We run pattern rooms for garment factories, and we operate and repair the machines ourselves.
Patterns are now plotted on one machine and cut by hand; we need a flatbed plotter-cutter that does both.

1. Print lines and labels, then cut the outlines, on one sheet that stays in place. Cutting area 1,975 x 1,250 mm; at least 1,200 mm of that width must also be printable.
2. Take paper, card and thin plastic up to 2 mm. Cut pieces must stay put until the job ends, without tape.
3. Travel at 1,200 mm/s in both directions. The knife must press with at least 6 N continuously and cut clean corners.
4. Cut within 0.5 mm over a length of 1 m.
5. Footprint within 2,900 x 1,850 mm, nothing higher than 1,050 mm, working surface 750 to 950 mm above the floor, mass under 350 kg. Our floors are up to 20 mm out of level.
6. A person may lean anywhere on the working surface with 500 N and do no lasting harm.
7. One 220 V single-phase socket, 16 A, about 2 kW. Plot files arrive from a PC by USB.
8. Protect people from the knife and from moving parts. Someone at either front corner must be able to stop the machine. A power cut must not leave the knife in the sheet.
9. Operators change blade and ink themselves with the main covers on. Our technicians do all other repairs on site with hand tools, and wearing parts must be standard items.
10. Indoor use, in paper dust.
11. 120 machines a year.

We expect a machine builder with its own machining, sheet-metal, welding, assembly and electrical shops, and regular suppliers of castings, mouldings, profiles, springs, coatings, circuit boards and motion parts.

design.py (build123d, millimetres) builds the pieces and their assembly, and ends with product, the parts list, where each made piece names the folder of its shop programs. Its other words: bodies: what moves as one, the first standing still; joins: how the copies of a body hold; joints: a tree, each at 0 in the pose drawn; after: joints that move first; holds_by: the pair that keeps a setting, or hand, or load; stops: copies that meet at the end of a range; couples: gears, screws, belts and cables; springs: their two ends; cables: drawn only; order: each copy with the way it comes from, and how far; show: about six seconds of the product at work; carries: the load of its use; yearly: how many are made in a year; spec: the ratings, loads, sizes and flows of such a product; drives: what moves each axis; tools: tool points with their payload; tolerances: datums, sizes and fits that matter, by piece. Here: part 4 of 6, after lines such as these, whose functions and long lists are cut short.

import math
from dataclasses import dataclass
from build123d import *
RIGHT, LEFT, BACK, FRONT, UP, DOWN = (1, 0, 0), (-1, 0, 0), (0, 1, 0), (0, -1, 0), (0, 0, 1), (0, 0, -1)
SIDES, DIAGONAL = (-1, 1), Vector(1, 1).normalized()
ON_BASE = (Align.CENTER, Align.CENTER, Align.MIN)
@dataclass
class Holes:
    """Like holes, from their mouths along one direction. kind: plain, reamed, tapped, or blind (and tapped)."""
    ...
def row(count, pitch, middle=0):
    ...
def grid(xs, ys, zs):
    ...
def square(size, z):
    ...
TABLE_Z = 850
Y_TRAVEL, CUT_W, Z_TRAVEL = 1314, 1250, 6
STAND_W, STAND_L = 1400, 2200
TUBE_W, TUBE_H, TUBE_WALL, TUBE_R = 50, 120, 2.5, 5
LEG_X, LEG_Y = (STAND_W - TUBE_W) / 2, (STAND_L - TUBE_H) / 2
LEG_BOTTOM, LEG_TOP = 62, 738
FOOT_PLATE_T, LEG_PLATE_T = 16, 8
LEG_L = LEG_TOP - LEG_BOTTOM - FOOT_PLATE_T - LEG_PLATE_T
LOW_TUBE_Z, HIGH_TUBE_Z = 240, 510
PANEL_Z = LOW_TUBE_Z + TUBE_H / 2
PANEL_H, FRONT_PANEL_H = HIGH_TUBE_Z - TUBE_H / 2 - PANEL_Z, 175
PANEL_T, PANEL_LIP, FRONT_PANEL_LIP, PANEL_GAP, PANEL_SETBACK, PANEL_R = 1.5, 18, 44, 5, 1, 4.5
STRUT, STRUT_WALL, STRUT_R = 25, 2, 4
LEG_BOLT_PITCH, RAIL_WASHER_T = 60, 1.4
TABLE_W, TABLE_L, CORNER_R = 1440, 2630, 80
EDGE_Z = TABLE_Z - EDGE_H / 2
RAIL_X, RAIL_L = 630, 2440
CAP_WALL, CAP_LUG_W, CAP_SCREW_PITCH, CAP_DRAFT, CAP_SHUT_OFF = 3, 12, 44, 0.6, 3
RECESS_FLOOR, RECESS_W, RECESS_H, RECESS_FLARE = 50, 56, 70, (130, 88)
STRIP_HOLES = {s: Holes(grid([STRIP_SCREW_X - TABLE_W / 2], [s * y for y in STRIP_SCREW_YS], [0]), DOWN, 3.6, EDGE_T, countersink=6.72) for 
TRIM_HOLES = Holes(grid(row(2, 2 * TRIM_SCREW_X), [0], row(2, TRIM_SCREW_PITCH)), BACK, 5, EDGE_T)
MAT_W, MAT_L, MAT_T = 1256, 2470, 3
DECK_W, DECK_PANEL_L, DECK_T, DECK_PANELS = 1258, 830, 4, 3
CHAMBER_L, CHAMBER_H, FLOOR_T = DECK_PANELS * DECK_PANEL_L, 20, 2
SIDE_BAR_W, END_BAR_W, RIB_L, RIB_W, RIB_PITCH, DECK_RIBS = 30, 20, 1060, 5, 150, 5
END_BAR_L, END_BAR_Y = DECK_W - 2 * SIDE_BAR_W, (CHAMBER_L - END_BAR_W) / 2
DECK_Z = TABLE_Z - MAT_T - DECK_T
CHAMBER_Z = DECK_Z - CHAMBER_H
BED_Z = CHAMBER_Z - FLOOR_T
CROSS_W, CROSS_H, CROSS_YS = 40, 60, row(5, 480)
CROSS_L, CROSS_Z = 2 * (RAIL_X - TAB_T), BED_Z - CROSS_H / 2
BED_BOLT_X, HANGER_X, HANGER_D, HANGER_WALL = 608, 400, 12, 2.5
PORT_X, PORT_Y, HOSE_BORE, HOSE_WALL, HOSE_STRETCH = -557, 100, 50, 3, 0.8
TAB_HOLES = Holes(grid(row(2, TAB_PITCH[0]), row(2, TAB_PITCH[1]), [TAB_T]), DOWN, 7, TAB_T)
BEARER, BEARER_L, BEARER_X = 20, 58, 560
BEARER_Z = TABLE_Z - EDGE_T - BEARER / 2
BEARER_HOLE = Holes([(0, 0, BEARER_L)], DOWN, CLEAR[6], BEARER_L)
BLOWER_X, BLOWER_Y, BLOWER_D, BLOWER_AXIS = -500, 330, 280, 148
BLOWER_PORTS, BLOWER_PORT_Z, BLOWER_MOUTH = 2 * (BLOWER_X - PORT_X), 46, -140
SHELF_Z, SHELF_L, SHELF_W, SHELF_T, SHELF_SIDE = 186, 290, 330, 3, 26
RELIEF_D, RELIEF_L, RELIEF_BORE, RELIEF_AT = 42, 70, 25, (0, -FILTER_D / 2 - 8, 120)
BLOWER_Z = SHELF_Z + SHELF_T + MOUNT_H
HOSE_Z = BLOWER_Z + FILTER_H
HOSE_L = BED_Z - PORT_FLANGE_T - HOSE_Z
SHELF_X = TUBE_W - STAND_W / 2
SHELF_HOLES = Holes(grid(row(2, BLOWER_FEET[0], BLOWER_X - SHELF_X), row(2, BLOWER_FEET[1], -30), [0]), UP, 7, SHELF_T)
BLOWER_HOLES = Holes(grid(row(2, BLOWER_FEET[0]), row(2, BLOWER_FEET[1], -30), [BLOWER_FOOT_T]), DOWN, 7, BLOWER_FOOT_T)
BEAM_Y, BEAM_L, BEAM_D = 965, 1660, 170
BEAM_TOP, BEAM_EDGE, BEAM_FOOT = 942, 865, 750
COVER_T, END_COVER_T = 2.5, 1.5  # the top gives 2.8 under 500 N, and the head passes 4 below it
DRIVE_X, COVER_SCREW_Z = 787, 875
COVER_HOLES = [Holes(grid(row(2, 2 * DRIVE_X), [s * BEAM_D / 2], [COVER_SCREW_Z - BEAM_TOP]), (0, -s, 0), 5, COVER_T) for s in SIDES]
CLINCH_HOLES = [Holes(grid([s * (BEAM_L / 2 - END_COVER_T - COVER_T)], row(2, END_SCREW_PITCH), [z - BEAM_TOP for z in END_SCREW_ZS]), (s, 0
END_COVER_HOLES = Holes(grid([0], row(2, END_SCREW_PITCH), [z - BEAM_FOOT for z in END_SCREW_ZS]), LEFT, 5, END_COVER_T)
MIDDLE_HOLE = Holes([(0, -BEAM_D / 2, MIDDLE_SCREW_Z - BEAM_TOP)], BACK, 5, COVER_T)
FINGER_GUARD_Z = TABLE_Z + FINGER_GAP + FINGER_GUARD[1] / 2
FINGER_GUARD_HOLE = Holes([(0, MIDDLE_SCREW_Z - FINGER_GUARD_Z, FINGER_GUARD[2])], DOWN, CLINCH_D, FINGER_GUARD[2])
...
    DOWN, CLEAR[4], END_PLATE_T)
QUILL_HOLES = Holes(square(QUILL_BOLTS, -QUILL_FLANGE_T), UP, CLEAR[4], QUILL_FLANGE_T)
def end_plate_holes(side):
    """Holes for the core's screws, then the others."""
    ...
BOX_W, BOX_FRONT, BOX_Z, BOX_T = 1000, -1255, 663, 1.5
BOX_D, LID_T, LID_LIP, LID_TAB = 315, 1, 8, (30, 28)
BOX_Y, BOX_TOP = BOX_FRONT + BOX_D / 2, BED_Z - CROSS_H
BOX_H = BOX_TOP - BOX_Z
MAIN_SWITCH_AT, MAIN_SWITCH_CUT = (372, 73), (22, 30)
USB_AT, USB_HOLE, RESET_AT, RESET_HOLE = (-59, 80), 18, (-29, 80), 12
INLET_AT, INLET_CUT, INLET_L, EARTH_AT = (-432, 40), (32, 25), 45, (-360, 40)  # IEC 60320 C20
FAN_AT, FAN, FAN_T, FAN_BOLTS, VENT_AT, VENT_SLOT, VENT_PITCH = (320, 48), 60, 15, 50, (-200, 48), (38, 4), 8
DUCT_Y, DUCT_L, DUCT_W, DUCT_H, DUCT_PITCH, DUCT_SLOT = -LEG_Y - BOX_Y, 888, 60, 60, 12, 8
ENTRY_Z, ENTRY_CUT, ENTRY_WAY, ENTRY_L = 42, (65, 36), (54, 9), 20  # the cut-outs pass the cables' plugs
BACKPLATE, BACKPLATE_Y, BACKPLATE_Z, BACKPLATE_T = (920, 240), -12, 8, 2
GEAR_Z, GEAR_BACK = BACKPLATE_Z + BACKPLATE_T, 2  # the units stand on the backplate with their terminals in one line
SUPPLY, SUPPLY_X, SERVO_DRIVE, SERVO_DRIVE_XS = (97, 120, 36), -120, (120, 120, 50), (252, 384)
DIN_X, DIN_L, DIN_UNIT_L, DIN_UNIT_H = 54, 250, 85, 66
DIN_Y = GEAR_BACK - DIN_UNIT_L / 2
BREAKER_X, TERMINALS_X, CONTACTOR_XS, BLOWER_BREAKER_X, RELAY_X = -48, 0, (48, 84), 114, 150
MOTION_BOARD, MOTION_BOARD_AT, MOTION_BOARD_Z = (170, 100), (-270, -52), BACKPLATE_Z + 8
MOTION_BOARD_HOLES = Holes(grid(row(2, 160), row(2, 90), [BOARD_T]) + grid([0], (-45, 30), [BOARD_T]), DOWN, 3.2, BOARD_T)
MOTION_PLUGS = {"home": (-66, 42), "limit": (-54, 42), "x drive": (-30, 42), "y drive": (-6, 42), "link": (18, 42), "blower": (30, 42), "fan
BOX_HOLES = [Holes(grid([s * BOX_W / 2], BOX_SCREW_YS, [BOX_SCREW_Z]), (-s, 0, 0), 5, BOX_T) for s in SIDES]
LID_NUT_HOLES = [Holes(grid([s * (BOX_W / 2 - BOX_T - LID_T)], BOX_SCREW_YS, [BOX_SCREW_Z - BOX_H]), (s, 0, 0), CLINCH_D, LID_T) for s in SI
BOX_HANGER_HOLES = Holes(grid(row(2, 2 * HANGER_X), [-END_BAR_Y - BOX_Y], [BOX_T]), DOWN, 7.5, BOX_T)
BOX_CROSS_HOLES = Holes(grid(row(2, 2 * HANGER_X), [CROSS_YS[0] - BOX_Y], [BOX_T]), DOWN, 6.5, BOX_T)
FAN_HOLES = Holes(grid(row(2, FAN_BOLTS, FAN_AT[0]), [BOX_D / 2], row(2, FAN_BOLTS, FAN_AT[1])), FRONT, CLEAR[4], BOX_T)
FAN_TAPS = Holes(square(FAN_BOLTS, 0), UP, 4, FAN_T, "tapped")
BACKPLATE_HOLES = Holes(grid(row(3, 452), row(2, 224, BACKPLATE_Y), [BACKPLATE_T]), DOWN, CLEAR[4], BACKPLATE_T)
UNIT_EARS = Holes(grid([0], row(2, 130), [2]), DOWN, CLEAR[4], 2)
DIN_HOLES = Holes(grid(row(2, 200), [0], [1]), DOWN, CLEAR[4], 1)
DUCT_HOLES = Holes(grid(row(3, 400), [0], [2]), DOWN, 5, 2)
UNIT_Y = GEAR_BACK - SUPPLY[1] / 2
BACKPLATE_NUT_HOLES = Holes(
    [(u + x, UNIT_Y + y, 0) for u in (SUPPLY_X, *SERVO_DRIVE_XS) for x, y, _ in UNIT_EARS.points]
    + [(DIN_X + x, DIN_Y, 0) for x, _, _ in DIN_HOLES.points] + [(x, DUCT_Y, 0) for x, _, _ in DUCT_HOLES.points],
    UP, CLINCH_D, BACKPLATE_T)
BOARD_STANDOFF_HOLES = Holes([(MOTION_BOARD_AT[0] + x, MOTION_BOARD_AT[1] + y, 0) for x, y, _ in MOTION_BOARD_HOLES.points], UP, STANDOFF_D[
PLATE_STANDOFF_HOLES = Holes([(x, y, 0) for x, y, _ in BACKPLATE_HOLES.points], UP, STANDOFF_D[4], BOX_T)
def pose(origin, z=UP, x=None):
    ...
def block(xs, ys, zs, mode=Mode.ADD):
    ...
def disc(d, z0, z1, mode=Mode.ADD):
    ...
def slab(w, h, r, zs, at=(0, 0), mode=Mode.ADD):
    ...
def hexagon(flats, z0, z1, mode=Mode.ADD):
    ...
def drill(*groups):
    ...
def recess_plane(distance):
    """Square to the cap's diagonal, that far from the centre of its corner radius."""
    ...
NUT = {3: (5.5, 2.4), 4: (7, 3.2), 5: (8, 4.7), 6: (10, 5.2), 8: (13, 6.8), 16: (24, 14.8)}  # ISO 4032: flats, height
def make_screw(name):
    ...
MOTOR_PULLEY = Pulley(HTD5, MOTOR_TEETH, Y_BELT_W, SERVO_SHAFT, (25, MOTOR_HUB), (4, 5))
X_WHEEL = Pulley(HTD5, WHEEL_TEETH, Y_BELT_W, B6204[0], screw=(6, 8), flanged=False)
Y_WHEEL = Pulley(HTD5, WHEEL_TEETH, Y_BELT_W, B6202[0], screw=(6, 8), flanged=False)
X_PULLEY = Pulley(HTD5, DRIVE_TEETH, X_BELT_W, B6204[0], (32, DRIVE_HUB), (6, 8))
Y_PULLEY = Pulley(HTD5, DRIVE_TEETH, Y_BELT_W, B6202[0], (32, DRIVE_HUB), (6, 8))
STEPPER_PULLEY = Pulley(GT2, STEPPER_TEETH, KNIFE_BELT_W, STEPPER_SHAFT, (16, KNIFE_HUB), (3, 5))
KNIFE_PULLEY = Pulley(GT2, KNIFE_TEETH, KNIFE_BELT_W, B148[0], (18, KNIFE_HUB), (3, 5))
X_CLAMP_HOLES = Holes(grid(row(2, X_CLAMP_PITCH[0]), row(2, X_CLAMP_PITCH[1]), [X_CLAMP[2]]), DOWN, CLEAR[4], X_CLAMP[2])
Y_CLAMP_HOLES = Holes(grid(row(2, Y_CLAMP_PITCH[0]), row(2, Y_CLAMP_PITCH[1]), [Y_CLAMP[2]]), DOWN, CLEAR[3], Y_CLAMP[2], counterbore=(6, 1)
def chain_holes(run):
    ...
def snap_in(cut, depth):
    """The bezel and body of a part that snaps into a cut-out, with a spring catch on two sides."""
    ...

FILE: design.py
def make_mains_inlet():
    w, h = INLET_CUT
    with BuildPart() as inlet:
        snap_in(INLET_CUT, INLET_L)
        slab(w - 4, h - 7, 3, (-16, 2), mode=Mode.SUBTRACT)
        with Locations((-6.5, -4, -16), (6.5, -4, -16), (0, 4, -16)):
            Box(5, 2, 14, align=ON_BASE)
    return inlet.part


def make_cable_entry():
    with BuildPart() as entry:
        snap_in(ENTRY_CUT, ENTRY_L)
        Box(*ENTRY_WAY, 4 * ENTRY_L, mode=Mode.SUBTRACT)
    return entry.part


def make_fan():
    with BuildPart() as fan:
        slab(FAN, FAN, 4, (0, FAN_T))
        Hole(FAN / 2 - 2)
        disc(26, 1, FAN_T)
        with Locations((0, 0, FAN_T - 1)):
            Box(FAN, 3, 2)
            Box(3, FAN, 2)
        with Locations((0, 0, FAN_T / 2 - 1)), PolarLocations(19, 7):
            Box(15, 11, 1, rotation=(40, 0, 0))
        drill(FAN_TAPS)
    return fan.part


def make_chassis_unit(size):
    """A finned case with two ears; its terminals look toward +y."""
    width, length, height = size
    with BuildPart() as unit:
        Box(*size, align=ON_BASE)
        Box(20, length + 20, UNIT_EARS.depth, align=ON_BASE)
        with Locations(*grid([0], row(9, 10, -8), [height])):
            Box(width - 16, 5, 8, mode=Mode.SUBTRACT)
        drill(UNIT_EARS)
    return unit.part


def make_din_rail():  # EN 60715, 35 x 7.5
    with BuildPart() as rail:
        block(row(2, DIN_L), row(2, 27), (0, 7.5))
        block(row(2, DIN_L), row(2, 35), (6.5, 7.5))
        block(row(2, DIN_L), row(2, 25), (1, 7.5), Mode.SUBTRACT)
        drill(DIN_HOLES)
    return rail.part


def make_din_unit(width, height=DIN_UNIT_H):
    """A modular unit whose foot clips round the rail, with a row of screw terminals at each end."""
    with BuildPart() as unit:
        block(row(2, width - 0.4), row(2, DIN_UNIT_L), (3, 52))
        block(row(2, width - 0.4), row(2, 45), (3, height))
        block(row(2, width), row(2, 35), (6.5, 7.5), Mode.SUBTRACT)
        with BuildSketch(Plane.YZ):  # the hooks' lead-in
            Polygon((-18, 3), (18, 3), (17, 6), (17, 6.5), (-17, 6.5), (-17, 6), align=None)
        extrude(amount=width, both=True, mode=Mode.SUBTRACT)
        for y in row(2, 33) + row(2, 40):  # slits let the hooks spring
            block(row(2, width), row(2, 2, y), (3 if abs(y) > 18 else 7.5, 24), Mode.SUBTRACT)
        drill(Holes(grid(row(width // DUCT_PITCH, DUCT_PITCH), row(2, 68), [52]), DOWN, 6, 6))
    return unit.part


def make_wire_duct():
    with BuildPart() as duct:
        Box(DUCT_L, DUCT_W, DUCT_H, align=ON_BASE)
        block(row(2, DUCT_L), row(2, DUCT_W - 4), (2, DUCT_H), Mode.SUBTRACT)
        with Locations(*grid(row(DUCT_L // DUCT_PITCH - 1, DUCT_PITCH), [0], [8])):
            Box(DUCT_SLOT, DUCT_W, DUCT_H, align=ON_BASE, mode=Mode.SUBTRACT)
        drill(DUCT_HOLES)
    return duct.part


def make_spacer(d, length):
    with BuildPart() as spacer:
        hexagon(NUT[d][0], 0, length)
        disc(d, -2 * d, 0)
        disc(d, length - 2 * d, length, Mode.SUBTRACT)
    return spacer.part


# ======== Where the copies stand


def both(place):
    """A place on the right side and, first, the same turned half round about its own origin on the left."""
    x, y, z = place.position
    return [Pos(-x, y, z) * Rot(0, 0, 180), place]


def on(places, *offsets):
    return [place * offset for place in places for offset in offsets]


def seats(places, *groups, back=0):
    """Where the heads of the screws in these holes bear."""
    return on(places, *[pose(Vector(p) + Vector(h.along) * (h.counterbore[1] - back), -Vector(h.along)) for h in groups for p in h.points])


def in_head(u, v, z, up=UP, x=RIGHT):
    return pose((KNIFE_X + u, KNIFE_Y + v, z), up, x)


def in_box(x, y, z, up=UP, across=RIGHT):
    return pose((0, BOX_Y, BOX_TOP), DOWN, LEFT) * pose((x, y, z), up, across)


def idler_bearings(studs, neck, belt):
    return on(studs, Pos(0, 0, neck), Pos(0, 0, neck + belt + 2 * PULLEY_RIM - B6000[2]))


CORNERS = [(sx, sy) for sx in SIDES for sy in SIDES]
END_TUBE_Y, STRUT_INSET = (STAND_L - TUBE_W) / 2, TUBE_W - TUBE_R - STRUT / 2
CAPS = {sy: [pose((sx * (TABLE_W / 2 - CORNER_R), sy * (TABLE_L / 2 - CORNER_R), EDGE_Z), (0, 0, sx * sy), (sx, 0, 0)) for sx in SIDES] for sy in SIDES}
SADDLES = both(Pos(SADDLE_X, BEAM_Y, X_GUIDE_Z))
DECK_YS = row(DECK_PANELS, DECK_PANEL_L)
CLIP_XS, CLIP_Y = (-260, -170), CROSS_YS[-1] + CROSS_W / 2

AT = {
    "Leg": [Pos(sx * LEG_X, sy * LEG_Y, LEG_BOTTOM + FOOT_PLATE_T + LEG_L / 2) for sx, sy in CORNERS],
    "Foot plate": [Pos(sx * LEG_X, sy * LEG_Y, LEG_BOTTOM) for sx, sy in CORNERS],
    "Leg plate": [pose((sx * LEG_X, sy * LEG_Y, LEG_TOP - LEG_PLATE_T), UP, (sx, 0, 0)) for sx, sy in CORNERS],
    "Side tube": [pose((s * LEG_X, 0, z), FRONT, RIGHT) for s in SIDES for z in (LOW_TUBE_Z, HIGH_TUBE_Z)],
    "End tube": [pose((0, s * END_TUBE_Y, z), RIGHT, BACK) for s, z in ((-1, LOW_TUBE_Z), (1, LOW_TUBE_Z), (1, HIGH_TUBE_Z))],
    "Strut": [Pos(x, y, PANEL_Z + PANEL_H / 2) for x, y in ((STRUT_INSET - STAND_W / 2, 0), (STAND_W / 2 - STRUT_INSET, 0), (0, STAND_L / 2 - STRUT_INSET))],
    "Side panel": [pose((s * (STAND_W / 2 - PANEL_SETBACK), 0, PANEL_Z + PANEL_H / 2), (-s, 0, 0), BACK) for s in SIDES],
    "Rear panel": [pose((0, STAND_L / 2 - PANEL_SETBACK, PANEL_Z + PANEL_H / 2), FRONT, RIGHT)],
    "Front panel": [pose((0, PANEL_SETBACK - STAND_L / 2, PANEL_Z + FRONT_PANEL_H / 2), BACK, RIGHT)],
    "Levelling foot": [Pos(sx * LEG_X, sy * LEG_Y, 0) for sx, sy in CORNERS],
    "Blower shelf": [Pos(SHELF_X, BLOWER_Y, SHELF_Z)],
    "Blower": [Pos(BLOWER_X, BLOWER_Y, BLOWER_Z)],
    "Air filter": [Pos(PORT_X, PORT_Y, BLOWER_Z)],
    "Silencer": [pose((BLOWER_X + BLOWER_PORTS / 2, BLOWER_Y + BLOWER_MOUTH, BLOWER_Z + BLOWER_PORT_Z), FRONT)],
    "Relief valve": [Pos(PORT_X, PORT_Y, BLOWER_Z) * pose(RELIEF_AT, FRONT)],
    "Suction hose": [Pos(PORT_X, PORT_Y, HOSE_Z)],
    "Hose clamp": [Pos(PORT_X, PORT_Y, HOSE_Z + z) for z in (8, HOSE_L - 20)],
    "Left side rail": [Pos(-RAIL_X, 0, LEG_TOP)],
    "Right side rail": [Pos(RAIL_X, 0, LEG_TOP)],
    "Cross member": [Pos(0, y, CROSS_Z) for y in CROSS_YS],
    "Cross tab": [pose((s * RAIL_X, y, CROSS_Z), (-s, 0, 0), BACK) for y in CROSS_YS for s in SIDES],
    "Cable clip": [pose((x, CLIP_Y, SHAFT_Z + 4), BACK, RIGHT) for x in CLIP_XS] + [pose((KNIFE_X + HEAD_CLIP_AT[0], CARRIAGE_Y, HEAD_CLIP_AT[1]), FRONT, RIGHT)],
    "Cable trunking": [Pos(s * HANGER_X, CROSS_YS[k], BOX_TOP) for s, k in ((-1, 2), (-1, 4), (1, 2))],
    "Feed grommet": [pose((X_CHAIN_X, FEED_Y, LEG_TOP), DOWN)],
    "Rail grommet": [pose((s * RAIL_X, STOP_WAY_Y, STOP_WAY_Z), (-s, 0, 0)) for s in SIDES],
    "Shaft guard": [Pos(0, SHAFT_Y, LEG_TOP - SHAFT_GUARD_T)],
    "Top strip": both(Pos(TABLE_W / 2, 0, TABLE_Z)),
    "Trim bearer": [pose((sx * BEARER_X, sy * CHAMBER_L / 2, BEARER_Z), (0, sy, 0), RIGHT) for sx, sy in CORNERS],
    "End trim": [pose((0, s * TABLE_L / 2, EDGE_Z), UP, (-s, 0, 0)) for s in SIDES],
    "Front corner cap": CAPS[-1],
    "Rear corner cap": CAPS[1],
    "Cap insert": seats(CAPS[-1] + CAPS[1], CAP_INSERTS),
    "Stop button": on(CAPS[-1], recess_plane(RECESS_FLOOR).location),
    "Chamber floor": [Pos(0, 0, BED_Z)],
    "Chamber side bar": both(Pos((DECK_W - SIDE_BAR_W) / 2, 0, CHAMBER_Z)),
    "Chamber end bar": [pose((0, s * END_BAR_Y, CHAMBER_Z), UP, (s, 0, 0)) for s in SIDES],
    "Chamber rib": [Pos(0, y, CHAMBER_Z) for y in row(DECK_PANELS - 1, DECK_PANEL_L)],
    "Deck rib": [Pos(0, y, CHAMBER_Z) for middle in DECK_YS for y in row(DECK_RIBS, RIB_PITCH, middle)],
    "Deck panel": [Pos(0, y, DECK_Z) for y in DECK_YS],
    "Felt mat": [Pos(0, 0, TABLE_Z - MAT_T)],
    "Suction port": [Pos(PORT_X, PORT_Y, BED_Z)],
    "Cross shaft": [pose((sum(SHAFT_SPANS[-1]) / 2, SHAFT_Y, SHAFT_Z), RIGHT, UP)],
    "Extension shaft": [pose((sum(SHAFT_SPANS[1]) / 2, SHAFT_Y, SHAFT_Z), RIGHT, UP)],
    "Shaft coupling": [pose((COUPLING_X, SHAFT_Y, SHAFT_Z), RIGHT, FRONT)],
    "Shaft collar": [pose((s * (RAIL_X - HOUSING_T), SHAFT_Y, SHAFT_Z), (-s, 0, 0), DOWN) for s in SIDES],
    "Bearing housing": [pose((x, SHAFT_Y, SHAFT_Z), way, BACK) for x, way in ((-RAIL_X, RIGHT), (-MOTOR_PLATE_T / 2, LEFT), (RAIL_X, LEFT))],
    "X drive pulley": [pose((s * X_BELT_X, SHAFT_Y, SHAFT_Z), (s, 0, 0), UP) for s in SIDES],
    "X reduction pulley": [pose((WHEEL_X, SHAFT_Y, SHAFT_Z), RIGHT, UP)],
    "X motor plate": [pose((-MOTOR_PLATE_T / 2, SHAFT_Y, SHAFT_Z), RIGHT, BACK)],
    "X servo": [pose((-MOTOR_PLATE_T / 2, SHAFT_Y - X_STAGE, SHAFT_Z), RIGHT, BACK)],
    "X belt": [pose((s * X_BELT_X, -SHAFT_Y, SHAFT_Z), RIGHT, BACK) for s in SIDES],
    "Tension plate": [pose((s * RAIL_X, -SHAFT_Y, SHAFT_Z), (-s, 0, 0), BACK) for s in SIDES],
    "X idler stud": [pose((s * RAIL_X, -SHAFT_Y, SHAFT_Z), (s, 0, 0), BACK) for s in SIDES],

    "Jack block": [pose((s * RAIL_X, JACK_BLOCK_Y, SHAFT_Z), (-s, 0, 0), BACK) for s in SIDES] + [Pos(Y_JACK_X - DRIVE_X, Y_BELT_Y, CORE_Z)],
    "X guide rail": [pose((s * X_GUIDE_X, X_MIDDLE, X_GUIDE_Z), (s, 0, 0), BACK) for s in SIDES],
    "X guide block": [pose((s * X_GUIDE_X, y, X_GUIDE_Z), (s, 0, 0), BACK) for s in SIDES for y in row(2, BLOCK_PITCH, BEAM_Y)],
    "X stop angle": [pose((s * X_GUIDE_X, y, X_GUIDE_Z), (s, 0, 0), (0, end, 0)) for s in SIDES for end, y in zip(SIDES, X_STOP_YS)],
    "X limit switch": [pose((-X_SWITCH_X, y, X_SWITCH_Z), RIGHT) for y in X_SWITCH_YS],
    "Left saddle": SADDLES[:1],
    "Right saddle": SADDLES[1:],
    "Cable tie": [Pos(TIE_X, BEAM_Y, TONGUE_Z)],
    "X belt clamp": [pose((s * X_BELT_X, BEAM_Y, SHAFT_Z + BELT_IN), DOWN, BACK) for s in SIDES],
    "X cable chain": [pose((X_CHAIN_X, X_CHAIN_LOOP, LEG_TOP + RAIL_FLOOR), UP, BACK)],
    "X chain bracket": [Pos(X_CHAIN_X, X_CHAIN_MOUTH, TONGUE_Z)],
    "Riser": [Pos(s * RISER_X, BEAM_Y, TONGUE_Z + TONGUE_T) for s in SIDES],
    "Dowel": [Pos(RISER_X, BEAM_Y, TONGUE_Z)],
    "Left end plate": [Pos(-DRIVE_X, BEAM_Y, END_PLATE_Z)],
    "Right end plate": [Pos(DRIVE_X, BEAM_Y, END_PLATE_Z)],
    "Beam core": [Pos(0, CORE_Y, CORE_Z)],
    "Core grommet": [pose((INK_WAY_X, CORE_Y + CORE_D, INK_WAY_Z), BACK)],
    "Y guide rail": [pose((0, CORE_Y, z), FRONT, RIGHT) for z in Y_GUIDE_ZS],
    "Y guide block": [pose((KNIFE_X + BLOCK_U, CORE_Y, z), FRONT, RIGHT) for z in Y_GUIDE_ZS],
    "Y stop angle": [pose((s * Y_STOP_X, CORE_Y, Y_GUIDE_ZS[1]), FRONT, (-s, 0, 0)) for s in SIDES],
    "Encoder strip": [Pos(ARM_U - BLOCK_U, TAPE_Y, CORE_Z + CORE_H)],
    "Limit magnet": [Pos(x, MAGNET_Y, CORE_Z + CORE_H) for x in row(2, Y_TRAVEL + MAGNET_L, ARM_U - BLOCK_U)],
    "Jack shaft housing": [Pos(DRIVE_X, Y_BELT_Y, END_PLATE_Z)],
    "Y drive pulley": [Pos(DRIVE_X, Y_BELT_Y, Y_BELT_Z)],
    "Y servo": [pose((DRIVE_X, Y_BELT_Y - Y_STAGE, END_PLATE_Z), UP, FRONT)],
    "Y belt": [Pos(-DRIVE_X, Y_BELT_Y, Y_BELT_Z)],
    "Y idler stud": [Pos(-DRIVE_X, Y_BELT_Y, CORE_Z)],
    "Y cable chain": [pose((Y_CHAIN_LOOP, Y_CHAIN_Y, CORE_Z + CORE_THIN), UP, LEFT)],
    "Cover post": [pose((sx * DRIVE_X, BEAM_Y + sy * COVER_POST_Y, CORE_Z), UP, (sx, 0, 0)) for sx, sy in CORNERS],
    "Beam cover": [Pos(0, BEAM_Y, BEAM_TOP)],
    "Beam end cover": both(Pos(BEAM_L / 2, BEAM_Y, BEAM_FOOT)),
    "Finger guard": [pose((0, BEAM_Y - BEAM_D / 2 + COVER_T, FINGER_GUARD_Z), BACK, LEFT)],
    "Hatch": [pose((HINGE_X, HINGE_Y, HINGE_Z), UP, FRONT)],
    "Hatch switch": [pose((HATCH_SWITCH_X, HATCH_SWITCH_Y, CORE_Z + CORE_H), UP, FRONT)],
    "Hatch magnet": [pose((HATCH_SWITCH_X, HATCH_SWITCH_Y, BEAM_TOP - HATCH_MAGNET_T), UP, FRONT)],
    "Capping station": [in_head(PRINT_U, PRINT_V, END_PLATE_Z)],
    "Carriage plate": [pose((KNIFE_X, CARRIAGE_Y, Y_BELT_Z), FRONT, RIGHT)],
    "Chain arm": [Pos(KNIFE_X + ARM_U, CARRIAGE_Y, ARM_Z)],
    "Head cable tie": [pose((KNIFE_X + ARM_U, HEAD_TIE_Y, ARM_Z), UP, FRONT)],
    "Encoder reader": [Pos(KNIFE_X + ARM_U, TAPE_Y, ARM_Z)],
    "Y limit switch": [Pos(KNIFE_X + ARM_U, MAGNET_Y, ARM_Z)],
    "Y chain bracket": [Pos(KNIFE_X + ARM_U, Y_CHAIN_Y, ARM_Z)],
    "Z guide rail": [pose((KNIFE_X, CARRIAGE_Y, Z_GUIDE_Z), FRONT, UP)],
    "Z guide block": [pose((KNIFE_X, CARRIAGE_Y, HOLDER_Z + HOLDER_H / 2), FRONT, UP)],
    "Tool ledge": [in_head(0, 0, LEDGE_Z)],
    "Voice coil magnet": [in_head(COIL_U, COIL_V, LEDGE_TOP)],
    "Voice coil": [in_head(COIL_U, COIL_V, LIFT_Z)],
    "Stop pillar": [in_head(*PILLAR_AT, LEDGE_TOP)],
    "Print head": [in_head(PRINT_U, PRINT_V, NOZZLE_Z)],
    "Ink damper": [in_head(PRINT_U, PRINT_V, NOZZLE_Z + PRINT_HEAD[2])],
    "Print head bracket": [in_head(CARRIAGE_US[0] - BRACKET_T, PRINT_V, BRACKET_Z, RIGHT, BACK)],
    "Ink dock": [Pos(DOCK_X, DOCK_Y, END_PLATE_Z)],
    "Knife housing": [in_head(0, 0, HOLDER_Z)],
    "Lift plate": [in_head(0, 0, LIFT_Z)],
    "Lift dowel": [in_head(u, LIFT_DOWEL_V, LIFT_Z + LIFT_T - LIFT_DOWEL_L) for u in LIFT_DOWEL_US],
    "Knife stepper": [in_head(KNIFE_STAGE, 0, LIFT_Z, x=FRONT)],
    "Stepper pulley": [in_head(KNIFE_STAGE, 0, KNIFE_BELT_Z, DOWN, FRONT)],
    "Knife pulley": [in_head(0, 0, KNIFE_BELT_Z, DOWN, FRONT)],
    "Knife belt": [in_head(0, 0, KNIFE_BELT_Z)],
    "Knife home switch": [in_head(FORK_U, 0, LIFT_Z + LIFT_T)],
    "Knife spindle": [in_head(0, 0, SPINDLE_Z, x=FRONT)],
    "Blade": [in_head(0, 0, TIP_Z, x=FRONT)],
    "Blade holder": [in_head(0, 0, SPINDLE_TOP, x=FRONT)],
    "Depth nose": [in_head(0, 0, NOSE_Z)],
    "Nose lock nut": [in_head(0, 0, NOSE_Z + NOSE_H)],
    "Spindle sleeve": [in_head(0, 0, LIFT_Z)],
    "Home disc": [in_head(0, 0, FLAG_Z)],
    "Control box": [in_box(0, 0, 0)],
    "Box lid": [in_box(0, 0, BOX_H)],
    "Box hanger": [Pos(s * HANGER_X, -END_BAR_Y, BOX_TOP) for s in SIDES],
    "Backplate": [in_box(0, 0, BACKPLATE_Z)],
    "Motion board": [in_box(*MOTION_BOARD_AT, MOTION_BOARD_Z)],
    "Power supply": [in_box(SUPPLY_X, UNIT_Y, GEAR_Z)],
    "Servo drive": [in_box(x, UNIT_Y, GEAR_Z) for x in SERVO_DRIVE_XS],
    "DIN rail": [in_box(DIN_X, DIN_Y, GEAR_Z)],
    "Circuit breaker": [in_box(BREAKER_X, DIN_Y, GEAR_Z)],
    "Blower breaker": [in_box(BLOWER_BREAKER_X, DIN_Y, GEAR_Z)],
    "Terminal block": [in_box(TERMINALS_X, DIN_Y, GEAR_Z)],
    "Contactor": [in_box(x, DIN_Y, GEAR_Z) for x in CONTACTOR_XS],
    "Safety relay": [in_box(RELAY_X, DIN_Y, GEAR_Z)],
    "Wire duct": [in_box(0, DUCT_Y, GEAR_Z)],
    "Main switch": [in_box(MAIN_SWITCH_AT[0], -BOX_D / 2, MAIN_SWITCH_AT[1], FRONT)],
    "Mains inlet": [in_box(INLET_AT[0], BOX_D / 2, INLET_AT[1], BACK, LEFT)],
    "Earth stud": [in_box(EARTH_AT[0], BOX_D / 2, EARTH_AT[1], FRONT)],
    "Cooling fan": [in_box(FAN_AT[0], BOX_D / 2 - BOX_T, FAN_AT[1], FRONT)],
    "USB socket": [in_box(BOX_W / 2, *USB_AT, RIGHT, BACK)],
    "Reset button": [in_box(BOX_W / 2, *RESET_AT, RIGHT, BACK)],
    "Cable entry": [in_box(s * BOX_W / 2, DUCT_Y, ENTRY_Z, (s, 0, 0), BACK) for s in SIDES],
}
SERVOS, END_PLATES = AT["X servo"] + AT["Y servo"], dict(zip(SIDES, (AT["Left end plate"], AT["Right end plate"])))
AT |= {
    "Foot pad": AT["Levelling foot"],
    "Mirrored top strip": AT["Top strip"],
    "Nozzle cap": AT["Capping station"],
    "Fixed hinge leaf": AT["Hatch"],
    "Moving hinge leaf": AT["Hatch"],
    "Holder nut": AT["Blade holder"],
    "Holder clip": on(AT["Blade holder"], Pos(0, 0, CLIP_Z)),
    "Holder pin": on(AT["Blade holder"], pose((0.1 - SHANK_D / 2, 0, KEY_Z), RIGHT)),
    "Float washer": seats(AT["Left saddle"], SADDLE_RISER_HOLES),
    "Rail washer": seats(AT["Left side rail"], rail_bolt_holes(-1)) + seats(AT["Right side rail"], rail_bolt_holes(1)),
    "Earth lug": [pose((s * RAIL_X, -LEG_Y - EARTH_LANE, RAIL_EARTH_Z), (-s, 0, 0)) for s in SIDES] + seats(AT["Right end plate"], BEAM_EARTH_TAP) + on(AT["Earth stud"], Pos(0, 0, BOX_T)),
    "Rivet nut": on(AT["Cross member"][:1], *[Pos(at) for at in RIVET_NUT_HOLES.points]) + on(AT["Cable trunking"], *[Pos(x, y) for x, y, _ in TRUNK_HOLES.points]),
    "Box nut": seats(AT["Box lid"], *LID_NUT_HOLES) + seats(AT["Backplate"], BACKPLATE_NUT_HOLES),
    "X idler spacer": on(AT["X idler stud"], Pos(0, 0, X_STUD_NECK + B6000[2])),
    "Y idler spacer": on(AT["Y idler stud"], Pos(0, 0, Y_STUD_NECK + B6000[2])),
    "Jack shaft spacer": on(AT["Jack shaft housing"], Pos(0, 0, B6202[2] - QUILL_L)),
    "Foot lock nut": on(AT["Foot plate"], pose((0, 0, 0), DOWN)),
    "Rubber mount": on(AT["Blower shelf"], *[Pos(x, y, SHELF_T) for x, y, _ in SHELF_HOLES.points]),
    "Mount nut": seats(AT["Blower shelf"], SHELF_HOLES) + seats(AT["Blower"], BLOWER_HOLES),
    "Stop button nut": on(AT["Stop button"], pose((0, 0, -CAP_WALL), DOWN)),
    "Shaft bearing outer ring": on(AT["Bearing housing"], Pos(0, 0, HOUSING_T - B6204[2])),
    "Idler bearing outer ring": idler_bearings(AT["X idler stud"], X_STUD_NECK, X_BELT_W) + idler_bearings(AT["Y idler stud"], Y_STUD_NECK, Y_BELT_W),
    "Jack bearing outer ring": on(AT["Jack shaft housing"], Pos(0, 0, -QUILL_L), Pos(0, 0, QUILL_SPIGOT_L - B6202[2])),
    "Knife bearing outer ring": on(AT["Knife housing"], Pos(0, 0, HOLDER_LIP), Pos(0, 0, HOLDER_H - B148[2])),
    "Bearing spacer": on(AT["Knife housing"], Pos(0, 0, HOLDER_LIP + B148[2])),
    "Guard spacer": seats(AT["X motor plate"], GUARD_TAPS),
    "Belt guard": on(AT["X motor plate"], Pos(0, 0, MOTOR_PLATE_T + GUARD_GAP)),
    "X servo rotor": AT["X servo"],
    "Y servo rotor": AT["Y servo"],
    "Knife stepper rotor": AT["Knife stepper"],
    "Motor pulley": on(SERVOS, pose((0, 0, STAGE_PLANE), DOWN, RIGHT)),
    "Servo nut": on(AT["X servo"], *[pose(at, DOWN) for at in square(SERVO_BOLTS, -SERVO_FLANGE)]),
    "Y servo nut": on(AT["Y servo"], *[Pos(at) for at in square(SERVO_BOLTS, END_PLATE_T - NUT_SLOT[3])]),
    "X reduction belt": on(AT["X servo"], Pos(0, 0, STAGE_PLANE)),
    "Y reduction belt": on(AT["Y servo"], pose((0, 0, STAGE_PLANE), UP, LEFT)),
    "Jack shaft": AT["Jack shaft housing"],
    "Y reduction pulley": on(AT["Jack shaft housing"], Pos(0, 0, STAGE_PLANE)),
    "X idler pulley": on(AT["X idler stud"], Pos(0, 0, X_BELT_X - RAIL_X)),
    "Y idler pulley": AT["Y belt"],
    "Stud washer": on(AT["X idler stud"], pose((0, 0, -TENSION_T), DOWN)) + on(AT["Y idler stud"], pose((0, 0, -END_PLATE_T), DOWN)),
    "X buffer": on(AT["X stop angle"], pose((0, 0, X_STOP_BUFFER), LEFT, UP)),
    "Buffer": on(AT["Y stop angle"], pose((Y_STOP[2], 0, Y_STOP_BUFFER), RIGHT)),
    "Limit switch nut": on(AT["X limit switch"], Pos(0, 0, X_SWITCH_X - RAIL_X)),
    "Clinch nut": seats(AT["Beam cover"], *CLINCH_HOLES, HINGE_NUT_HOLES) + seats(AT["Finger guard"], FINGER_GUARD_HOLE) + seats(AT["Hatch"], HATCH_NUT_HOLES),
    "Belt pad": on(AT["Carriage plate"], pose((Y_CLAMP_U, 0, -CARRIAGE_T), DOWN, RIGHT)),
    "Y belt clamp": on(AT["Carriage plate"], pose((Y_CLAMP_U, 0, -CARRIAGE_T - BELT_PAD_T - HTD5.back), DOWN, RIGHT)),
    "Board spacer": seats(AT["Carriage plate"], CARRIAGE_BOARD_TAPS),
    "Head board": on(AT["Carriage plate"], Pos(*HEAD_BOARD_AT, HEAD_BOARD_GAP)),
    "Lift spring": AT["Stop pillar"],
    "Stop washer": on(AT["Stop pillar"], Pos(0, 0, PILLAR_TOP)),
    "Stop nut": on(AT["Stop pillar"], Pos(0, 0, PILLAR_TOP + 0.5)),
    "Ink cartridge": AT["Ink dock"],
    "Backplate standoff": on(AT["Control box"], *[Pos(at) for at in PLATE_STANDOFF_HOLES.points]),
    "Board standoff": on(AT["Backplate"], *[Pos(at) for at in BOARD_STANDOFF_HOLES.points]),
    "Earth nut": on(AT["Earth stud"], Pos(0, 0, BOX_T + LUG_T)),
    "USB socket nut": on(AT["USB socket"], pose((0, 0, -BOX_T), DOWN)),
    "Reset button nut": on(AT["Reset button"], pose((0, 0, -BOX_T), DOWN)),
}
AT |= {f"{kind} bearing inner ring": AT[f"{kind} bearing outer ring"] for kind in ("Shaft", "Idler", "Jack", "Knife")}
AT["Stud nut"] = on(AT["Stud washer"], Pos(0, 0, 1.6))
AT["Shaft end washer"] = (on(AT["X idler pulley"], Pos(0, 0, X_BELT_W / 2 + PULLEY_RIM)) + on(AT["Y idler pulley"], Pos(0, 0, Y_BELT_W / 2 + PULLEY_RIM))
                          + on(AT["Jack shaft"], pose((0, 0, -QUILL_L), DOWN)))

JACK_TIPS = [JACK_GAP + JACK_BLOCK_W / 2] * 2 + [Y_JACK_X - STUD_NECK_D / 2]

# The screws of beam, head and drives go in with thread lock, except those of hood, print head and blade, which the operator opens
SCREWS = {
    "Rail bolt": ("ISO4762 M8x16", on(AT["Rail washer"], Pos(0, 0, RAIL_WASHER_T))),
    "Earth screw": ("ISO7380 M4x10", on(AT["Earth lug"][:3], Pos(0, 0, LUG_T))),
    "Bearer bolt": ("ISO4762 M6x70", seats(AT["Trim bearer"], BEARER_HOLE)),
    "Coupling screw": ("ISO4762 M5x16", seats(AT["Shaft coupling"], COUPLING_HOLES)),
    "Collar set screw": ("ISO4026 M6x6", seats(AT["Shaft collar"], COLLAR_TAP, back=-SHAFT_PLAY / 2)),
    "Tab screw": ("ISO4762 M6x16", seats(AT["Cross tab"][::2] + AT["Cross tab"][1::2], TAB_HOLES)),
    "Bed bolt": ("ISO4762 M6x16", seats(AT["Cross member"], BED_ACCESS, back=TUBE_WALL - CROSS_H)),
    "Hanger bolt": ("ISO4762 M6x75", seats(AT["Control box"], BOX_HANGER_HOLES)),
    "Strip screw": ("ISO10642 M3x8", seats(AT["Top strip"], *STRIP_HOLES.values())),
    "Cap screw": ("ISO4762 M4x12", seats(CAPS[-1] + CAPS[1], CAP_HOLES)),
    "Trim screw": ("ISO7380 M4x10", seats(AT["End trim"], TRIM_HOLES)),
    "X guide screw": ("ISO4762 M4x20", seats(AT["X guide rail"], X_GUIDE_SCREWS)),
    "Housing screw": ("ISO4762 M5x25", seats(AT["Bearing housing"], HOUSING_HOLES)),
    "Motor plate bolt": ("ISO4762 M5x12", seats(AT["Cross member"][-1:], PLATE_ACCESS, back=TUBE_WALL - CROSS_W)),
    "Servo screw": ("ISO7380 M5x25", on(AT["X servo"], *[Pos(at) for at in square(SERVO_BOLTS, MOTOR_PLATE_T)])),
    "Y servo screw": ("ISO4762 M5x16", on(AT["Y servo"], *[pose(at, DOWN) for at in square(SERVO_BOLTS, -SERVO_FLANGE)])),
    "Shaft guard screw": ("ISO7380 M4x10", seats(AT["Shaft guard"], SHAFT_GUARD_HOLES)),
    "Guard screw": ("ISO7380 M4x6", seats(AT["Belt guard"], GUARD_HOLES)),
    "Tension screw": ("ISO4762 M5x16", on(AT["Tension plate"], *[Pos(at) for at in square(HOUSING_BOLTS, TENSION_T)])),
    "Jack block screw": ("ISO4762 M5x20", seats(AT["Jack block"], JACK_BLOCK_HOLES)),
    "Jack screw": ("ISO4017 M6x25", [place * pose((25 - tip, 0, JACK_BLOCK_W / 2), RIGHT, BACK) for place, tip in zip(AT["Jack block"], JACK_TIPS)]),
    "X stop screw": ("ISO4762 M6x16", seats(AT["X stop angle"], X_STOP_HOLES[0])),
    "X buffer screw": ("ISO4762 M4x12", seats(AT["X stop angle"], X_STOP_HOLES[1])),
    "Saddle screw": ("ISO4762 M4x20", seats(SADDLES, SADDLE_BLOCK_HOLES)),
    "X clamp screw": ("ISO4762 M4x16", seats(AT["X belt clamp"], X_CLAMP_HOLES)),
    "Chain bracket screw": ("ISO4762 M3x10", seats(AT["X chain bracket"], X_CHAIN_END_HOLES)),
    "Chain screw": ("ISO10642 M3x6", seats(AT["X cable chain"], chain_holes(X_CHAIN_RUN)) + seats(AT["Y cable chain"], chain_holes(Y_CHAIN_RUN))),
    "Pulley set screw": ("ISO4026 M6x8", [seat for name, size in (("X reduction pulley", X_WHEEL), ("X drive pulley", X_PULLEY), ("Y reduction pulley", Y_WHEEL), ("Y drive pulley", Y_PULLEY)) for seat in on(AT[name], size.screw_seat())]),
    "Motor set screw": ("ISO4026 M4x5", on(AT["Motor pulley"], MOTOR_PULLEY.screw_seat())),
    "Knife set screw": ("ISO4026 M3x5", on(AT["Knife pulley"], KNIFE_PULLEY.screw_seat()) + on(AT["Stepper pulley"], STEPPER_PULLEY.screw_seat())),
    "Blade set screw": ("ISO4026 M2x2", seats(AT["Blade holder"], BLADE_TAP, back=2 - BLADE_FLAT_DEPTH - (SHANK_D - BLADE_D) / 2)),
    "Riser screw": ("ISO4762 M6x45", seats(AT["Right saddle"], SADDLE_RISER_HOLES)),
    "Float screw": ("ISO4762 M6x50", on(AT["Float washer"], Pos(0, 0, FLOAT_WASHER[2]))),
    "Core screw": ("ISO4762 M4x12", [seat for s in SIDES for seat in seats(END_PLATES[s], end_plate_holes(s)[0])]),
    "Y guide screw": ("ISO4762 M3x10", seats(AT["Y guide rail"], Y_GUIDE_SCREWS)),
    "Y stop screw": ("ISO4762 M4x14", seats(AT["Y stop angle"], Y_STOP_HOLES[0])),
    "Jack housing screw": ("ISO4762 M4x16", seats(AT["Jack shaft housing"], QUILL_HOLES)),
    "Shaft end screw": ("ISO4762 M5x10", on(AT["Shaft end washer"], Pos(0, 0, END_WASHER[2]))),
    "Post screw": ("ISO4762 M3x12", seats(END_PLATES[-1] + END_PLATES[1], POST_HOLES)),
    "Cover screw": ("ISO7380 M4x10", seats(AT["Beam cover"], *COVER_HOLES)),
    "End cover screw": ("ISO7380 M4x6", seats(AT["Beam end cover"], END_COVER_HOLES)),
    "Finger guard screw": ("ISO7380 M4x6", seats(AT["Beam cover"], MIDDLE_HOLE)),
    "Hinge screw": ("ISO7380 M4x6", seats(AT["Hatch"], COVER_LEAF_HOLES, HATCH_LEAF_HOLES)),
    "Hatch switch screw": ("ISO4762 M3x16", seats(AT["Hatch switch"], HATCH_SWITCH_HOLES)),
    "Ink unit screw": ("ISO4762 M4x16", seats(AT["Left end plate"], INK_UNIT_HOLES)),
    "Carriage screw": ("ISO4762 M3x8", seats(AT["Carriage plate"], CARRIAGE_BLOCK_HOLES)),
    "Y clamp screw": ("ISO7380 M3x16", seats(AT["Y belt clamp"], Y_CLAMP_HOLES)),
    "Ledge screw": ("ISO4762 M3x16", on(AT["Carriage plate"], *[pose((x, y, -CARRIAGE_T), DOWN) for x, y, _ in CARRIAGE_LEDGE_HOLES.points])),
    "Z guide screw": ("ISO4762 M3x10", seats(AT["Z guide rail"], Z_GUIDE.holes(2))),
    "Arm screw": ("ISO7380 M3x8", seats(AT["Chain arm"], ARM_ROOT_HOLES)),
    "Reader screw": ("ISO7380 M3x6", seats(AT["Chain arm"], ARM_HOLES)),

    "Coil screw": ("ISO7380 M3x12", seats(AT["Voice coil magnet"], COIL_TAPS, back=TOOL_LEDGE_T) + seats(AT["Stop pillar"], *PILLAR_TAPS, back=TOOL_LEDGE_T)),
    "Print head screw": ("ISO4762 M3x8", seats(AT["Print head bracket"], BRACKET_HOLES) + seats(AT["Print head"], PRINT_TAPS, back=BRACKET_T)),
    "Knife housing screw": ("ISO4762 M3x40", seats(AT["Knife housing"], HOLDER_HOLES)),
    "Lift plate screw": ("ISO4762 M3x10", seats(AT["Lift plate"], LIFT_HOLDER_HOLES)),
    "Knife motor screw": ("ISO4762 M3x8", seats(AT["Knife stepper"], STEPPER_TAPS, back=LIFT_T) + seats(AT["Lift plate"], LIFT_COIL_HOLES)),
    "Home switch screw": ("ISO4762 M3x5", seats(AT["Knife home switch"], FORK_HOLES)),
    "Board screw": ("ISO7380 M3x6", seats(AT["Head board"], HEAD_BOARD_HOLES) + seats(AT["Motion board"], MOTION_BOARD_HOLES)),
    "Rivet nut screw": ("ISO4762 M5x12", seats(AT["Control box"], BOX_CROSS_HOLES) + seats(AT["Cable trunking"], TRUNK_HOLES)),
    "Box screw": ("ISO7380 M4x6", seats(AT["Control box"], *BOX_HOLES)),
    "Backplate screw": ("ISO7380 M4x6", seats(AT["Backplate"], BACKPLATE_HOLES)),
    "DIN rail screw": ("ISO7380 M4x6", seats(AT["DIN rail"], DIN_HOLES)),
    "Unit screw": ("ISO7380 M4x6", seats(AT["Power supply"] + AT["Servo drive"], UNIT_EARS) + seats(AT["Wire duct"], DUCT_HOLES)),
    "Fan screw": ("ISO7380 M4x10", seats(AT["Control box"], FAN_HOLES)),
}
AT |= {name: places for name, (_, places) in SCREWS.items()}


def copies(piece, name):
    return [place * piece for place in AT[name]]


def screws(name):
    return copies(make_screw(SCREWS[name][0]), name)


# ======== Cables


def cable(d, *runs, finish="black rubber"):
    """A cable through the corners of (body, corners) runs. It rounds each at 3.1 diameters, or at the corner's fourth number."""
    corners = [(body, Vector(c[:3]), c[3] if len(c) > 3 else 3.1 * d) for body, run in runs for c in run]
    ways = [(b[1] - a[1]).normalized() for a, b in zip(corners, corners[1:])]
    through = [(corners[0][0], corners[0][1], ways[0])]
    for (body, at, radius), before, after in zip(corners[1:], ways, ways[1:]):
        reach = radius * math.tan(math.radians(before.get_angle(after)) / 2)
        through += [(body, at - before * reach, before), (body, at + after * reach, after)]
    through.append((corners[-1][0], corners[-1][1], ways[-1]))
    through = [b for a, b in zip([None] + through, through) if a is None or (b[1] - a[1]).length > 0.1]
    return {"d": d, "finish": finish, "through": [[body, list(at), list(way)] for body, at, way in through]}


def box_point(x, y, z):
    return (-x, BOX_Y + y, BOX_TOP - z)


def terminal(x, z=ENTRY_Z):
    return [box_point(x, GEAR_BACK, z)]


def motion_plug(name, z=ENTRY_Z):
    x, y = (a + b for a, b in zip(MOTION_BOARD_AT, MOTION_PLUGS[name]))
    return [box_point(x, y, MOTION_BOARD_Z + BOARD_T), box_point(x, y, z)]


def into_duct(start, lane):
    return start + [(start[-1][0], lane - LEG_Y, start[-1][2])]


def box_wire(d, start, end, lane, finish="black rubber"):
    return cable(d, ("frame", into_duct(start, lane) + into_duct(end, lane)[::-1]), finish=finish)


def out_of_box(start, side, lane, reach=25):
    """Along the duct and out through the cable entry."""
    return into_duct(start, lane) + [(side * (BOX_W / 2 + reach), lane - LEG_Y, BOX_TOP - ENTRY_Z)]


def along_trunking(start, side, lane, y):
    run, x = out_of_box(start, side, lane, 50 - lane), side * (HANGER_X - lane)
    return run + [(run[-1][0], BOX_Y + BOX_D / 2 + 30, run[-1][2]), (x, TRUNK_END - TRUNK[1] - 15, TRUNK_Z), (x, y, TRUNK_Z)]


def x_servo_cable(drive_x, lane, z, back):
    plug_x = back - X_SERVO_L - MOTOR_PLATE_T / 2
    run = [(CLIP_XS[0] - 30, CLIP_Y + 8, z), (plug_x, CLIP_Y + 8, z), (plug_x, SHAFT_Y - X_STAGE - SERVO_PLUG, z)]
    return cable(SERVO_CABLE_D, ("frame", along_trunking(terminal(drive_x), -1, lane, CLIP_Y + 28 - lane) + run))


def through_x_chain(start, lane, tier, across, y):
    """The runs from the control box through one tier of the X chain, and onto the saddle's tongue."""
    x, radius = X_CHAIN_X + across, X_CHAIN_TIERS[tier]
    low, high, feed_y, top = X_CHAIN_Z - radius, X_CHAIN_Z + radius, FEED_Y + FEED_ROWS[tier], TONGUE_ZS[tier]
    fixed = along_trunking(start, 1, lane, TRUNK_END + 45 + lane) + [(RAIL_X, feed_y + lane, FEED_Z), (x, feed_y, FEED_Z), (x, feed_y, low), (x, X_CHAIN_LOOP - X_CHAIN_RUN, low)]
    loop = [(x, X_CHAIN_LOOP + radius, low, radius), (x, X_CHAIN_LOOP + radius, high, radius), (x, X_CHAIN_MOUTH + 2, high), (x, y, top)]
    return [("frame", fixed), ("beam", loop)], top


def y_servo_cable(drive_x, lane, across, y, back):
    runs, top = through_x_chain(terminal(drive_x), lane, 1, across, y)
    x, plug_y, z = DRIVE_X + 28, Y_BELT_Y - Y_STAGE + SERVO_PLUG - 5, END_PLATE_Z - Y_SERVO_L + back
    return cable(SERVO_CABLE_D, *runs, ("beam", [(x, y, top), (x, y, z), (x, plug_y, z), (DRIVE_X + 10, plug_y, z)]))


def beam_cable(start, lane, across, y, on_beam, *others):
    """Through the X chain and up through the right end plate."""
    runs, top = through_x_chain(start, lane, 0, across, y)
    return cable(3.5, *runs, ("beam", [(CABLE_HOLE_X, y, top), (CABLE_HOLE_X, y, SHELF_LEAD_Z), *on_beam]), *others)


def through_core(y):
    return [(s * (CORE_L / 2 + 3), y, SHELF_LEAD_Z) for s in (1, -1)]


def on_head(*corners):
    return [(KNIFE_X + u, y, z) for u, y, z in corners]


def through_y_chain(y):
    radius = Y_CHAIN[2]
    return [(Y_CHAIN_LOOP - radius, y, z, radius) for z in (SHELF_LEAD_Z, UPPER_LEAD_Z)]


def head_plug(name, y):
    """From y, in front of the head board, into one of its sockets."""
    u, w = (a + b for a, b in zip(HEAD_BOARD_AT, HEAD_PLUGS[name]))
    return on_head((u, y, Y_BELT_Z + w), (u, CARRIAGE_Y - HEAD_BOARD_GAP - BOARD_T, Y_BELT_Z + w))


def over_board(u, start_y, plug, reach=16):
    """Forward over the head board's top edge, and down into a socket."""
    return on_head((u, start_y, LEAD_Z), (u, KNIFE_Y + reach, LEAD_Z)) + head_plug(plug, KNIFE_Y + reach)


def head_cable(start, lane, across, y, u, plug):
    rise = on_head((ARM_U + 12, y, UPPER_LEAD_Z))
    return beam_cable(start, lane, across, y, [(Y_CHAIN_LOOP + Y_CHAIN_RUN, y, SHELF_LEAD_Z)], ("carriage", through_y_chain(y) + rise + over_board(u, y, plug, 2)))


def stop_cable(side, start):
    tail = (AT["Stop button"][side > 0] * Pos(0, 0, -26)).position
    bend = (tail.X - side * 6, tail.Y + 6, EDGE_Z)
    x = side * (X_CHAIN_X + 4)
    run = [(side * (RAIL_X - 20), STOP_WAY_Y, STOP_WAY_Z), (x, STOP_WAY_Y, STOP_WAY_Z), (x, -SHAFT_Y + 50, STOP_WAY_Z), (x, -SHAFT_Y - 10, EDGE_Z), (x, -RAIL_L / 2 + 2, EDGE_Z)]
    return cable(3.5, ("frame", out_of_box(start, side, -24) + run + [(bend[0], -RAIL_L / 2 - 10, EDGE_Z), bend, tuple(tail)]))


def rail_earth(side):
    lug = [(side * (RAIL_X - gap), -LEG_Y - EARTH_LANE, RAIL_EARTH_Z) for gap in (25, 2 * LUG_T)]
    return cable(3, ("frame", out_of_box(terminal(TERMINALS_X - side * 24), side, -EARTH_LANE) + lug), finish="green rubber")


def beam_earth():
    runs, top = through_x_chain(terminal(TERMINALS_X + 12), 16, 1, 0, BEAM_EARTH_Y)
    return cable(2.5, *runs, ("beam", [(RISER_X, BEAM_EARTH_Y, z) for z in (top, END_PLATE_Z - 2 * LUG_T)]), finish="green rubber")


def arm_lead(y, u, plug):
    return cable(2, ("carriage", on_head(*[(ARM_U + READER[0] / 2 + out, y, ARM_Z - 3) for out in (0, 3)]) + over_board(u, y, plug)))


def ink_tube():
    y, (clip_u, clip_z), (port_x, port_y) = Y_CHAIN_Y - 4.7, HEAD_CLIP_AT, INK_PORT
    beam = [(port_x, port_y, END_PLATE_Z), (port_x, port_y, SHELF_LEAD_Z), (port_x + 30, port_y, SHELF_LEAD_Z), (-CORE_L / 2, VOID_YS[0], SHELF_LEAD_Z), (INK_WAY_X - 60, VOID_YS[0], SHELF_LEAD_Z)]
    beam += [(INK_WAY_X, VOID_YS[0], INK_WAY_Z), (INK_WAY_X, y, INK_WAY_Z), (INK_WAY_X - 40, y, SHELF_LEAD_Z), (Y_CHAIN_LOOP + Y_CHAIN_RUN, y, SHELF_LEAD_Z)]
    arm = on_head((ARM_U + 22, y, UPPER_LEAD_Z), (ARM_U + 22, y - 18, LEAD_Z), (ARM_U, y - 18, LEAD_Z), (ARM_U, CARRIAGE_Y - 2.2, LEAD_Z), (3, CARRIAGE_Y - 2.2, LEAD_Z))
    damper = on_head((clip_u + 11, CLIP_LANES[2], clip_z + 6), (PRINT_U, CLIP_LANES[2], clip_z + 6), (PRINT_U, KNIFE_Y + PRINT_V + DAMPER[1] / 2, clip_z + 6))
    return cable(3, ("beam", beam), ("carriage", through_y_chain(y) + arm + damper), finish="clear")


# Supply rails
#   220 V AC, 16 A: filtered mains inlet, main switch, circuit breaker with 30 mA trip, terminal block. Earth goes from the inlet to the terminals,
#     and from there by a wire each to the box's stud, both side rails and the beam. Contact washers under the rail bolts take it on to the stand.
#     Contactor-1 (coil on the safety relay) feeds both servo drives: X servo 2.8 A, 8.4 A peak; Y servo 1.6 A, 4.8 A peak.
#     Each has a screened power cable with an earth core, and a screened encoder cable; both run unbroken to their own plugs on the drive.
#     The blower breaker and Contactor-2 (coil on the motion board) feed the blower, 7.3 A, which has its own thermal cut-out.
#   24 V DC, 6.5 A, from the power supply: the safety relay, and the motion board (1 A with fan, X limit switches, the drives' step inputs, cap solenoid and purge pump; fuse 3 A).
#   24 V DC behind the safety relay, 3 A, on a 10 A plug and a 4 A fuse: head board, with voice coil (1.2 A peak), knife stepper (0.7 A a phase), print head, encoder reader and both head switches.
#   Both stop buttons and the hatch switch, which also opens when the hood is lifted, lie in series on the safety relay. The stop is of category 1, IEC 60204-1:
#     at once the relay opens both drives' stop inputs, so that they brake at peak torque, and the head's supply, so that the knife rises.
#     After 0.3 s it drops Contactor-1, and the drives short their motors' windings, as they do when the mains fails. The reset button ends the stop.
Y_DRIVE, X_DRIVE = SERVO_DRIVE_XS
DRIVE_POWER, BLOWER_POWER = CONTACTOR_XS
SERVO_CABLE_D, SERVO_LANES, SIGNAL_LANES = 5.5, row(2, 11.4), row(4, 4.7)  # across the X chain, with 1.2 or more beside each cable
TRUNK_Z, FEED_Z, FEED_ROWS = BOX_TOP - TRUNK[2] + TRUNK_WALL + 4, LEG_TOP - 24, (-5, 0.5)
TONGUE_ZS = (X_CHAIN_Z + X_CHAIN_TIERS[0], TONGUE_Z + TONGUE_T + 3.4)
SHELF_LEAD_Z, VOID_YS = CORE_Z + CORE_THIN + Y_CHAIN[1] / 2, row(3, 4, CORE_Y + 38.5)
UPPER_LEAD_Z, LEAD_Z, CLIP_LANES = SHELF_LEAD_Z + 2 * Y_CHAIN[2], ARM_Z + ARM_T + HEAD_BUNDLE_H / 2, row(3, 2.3, CARRIAGE_Y - 8.2)
INLET_BACK, SWITCH_BACK = BOX_D / 2 - INLET_L, 22 - BOX_D / 2
SWITCH_TAIL, BLOWER_TERMINAL = X_SWITCH_L - X_SWITCH_X, (BLOWER_X - 20, BLOWER_Y - 110, BLOWER_Z + BLOWER_AXIS + 88)
HATCH_LEAD_X, HATCH_LEAD_Z = HATCH_SWITCH_X - 54, CORE_Z + CORE_H + HATCH_SWITCH[2] / 2
STATION_BACK = KNIFE_Y + PRINT_V + STATION_D / 2
CABLES = [
    box_wire(4, [box_point(INLET_AT[0], INLET_BACK, INLET_AT[1] - 5)], [box_point(MAIN_SWITCH_AT[0], SWITCH_BACK, 63)], 12),
    box_wire(4, [box_point(MAIN_SWITCH_AT[0], SWITCH_BACK, 68)], terminal(BREAKER_X - 12, 32), 22),
    box_wire(4, terminal(BREAKER_X + 12, 32), terminal(TERMINALS_X, 32), 22),
    box_wire(3, [box_point(INLET_AT[0] + 12, INLET_BACK, INLET_AT[1] + 7)], terminal(TERMINALS_X - 12, 50), 24, "green rubber"),
    box_wire(3, [box_point(EARTH_AT[0], BOX_D / 2 - 12, EARTH_AT[1])], terminal(TERMINALS_X + 24, 50), 20, "green rubber"),
    box_wire(4, terminal(TERMINALS_X - 24, 24), terminal(SUPPLY_X + 36, 24), 16),
    box_wire(4, terminal(TERMINALS_X - 12, 24), terminal(DRIVE_POWER - 12, 24), 22),
    box_wire(4, terminal(TERMINALS_X + 12, 32), terminal(BLOWER_BREAKER_X + 6, 32), 16),
    box_wire(4, terminal(BLOWER_BREAKER_X - 6, 32), terminal(BLOWER_POWER - 12, 32), 10),
    box_wire(4, terminal(DRIVE_POWER + 12, 24), terminal(X_DRIVE - 36, 24), 22),
    box_wire(4, terminal(DRIVE_POWER + 12, 56), terminal(Y_DRIVE - 36, 52), 22),
    box_wire(3, terminal(SUPPLY_X - 36, 34), motion_plug("supply", 36), -20, "red rubber"),
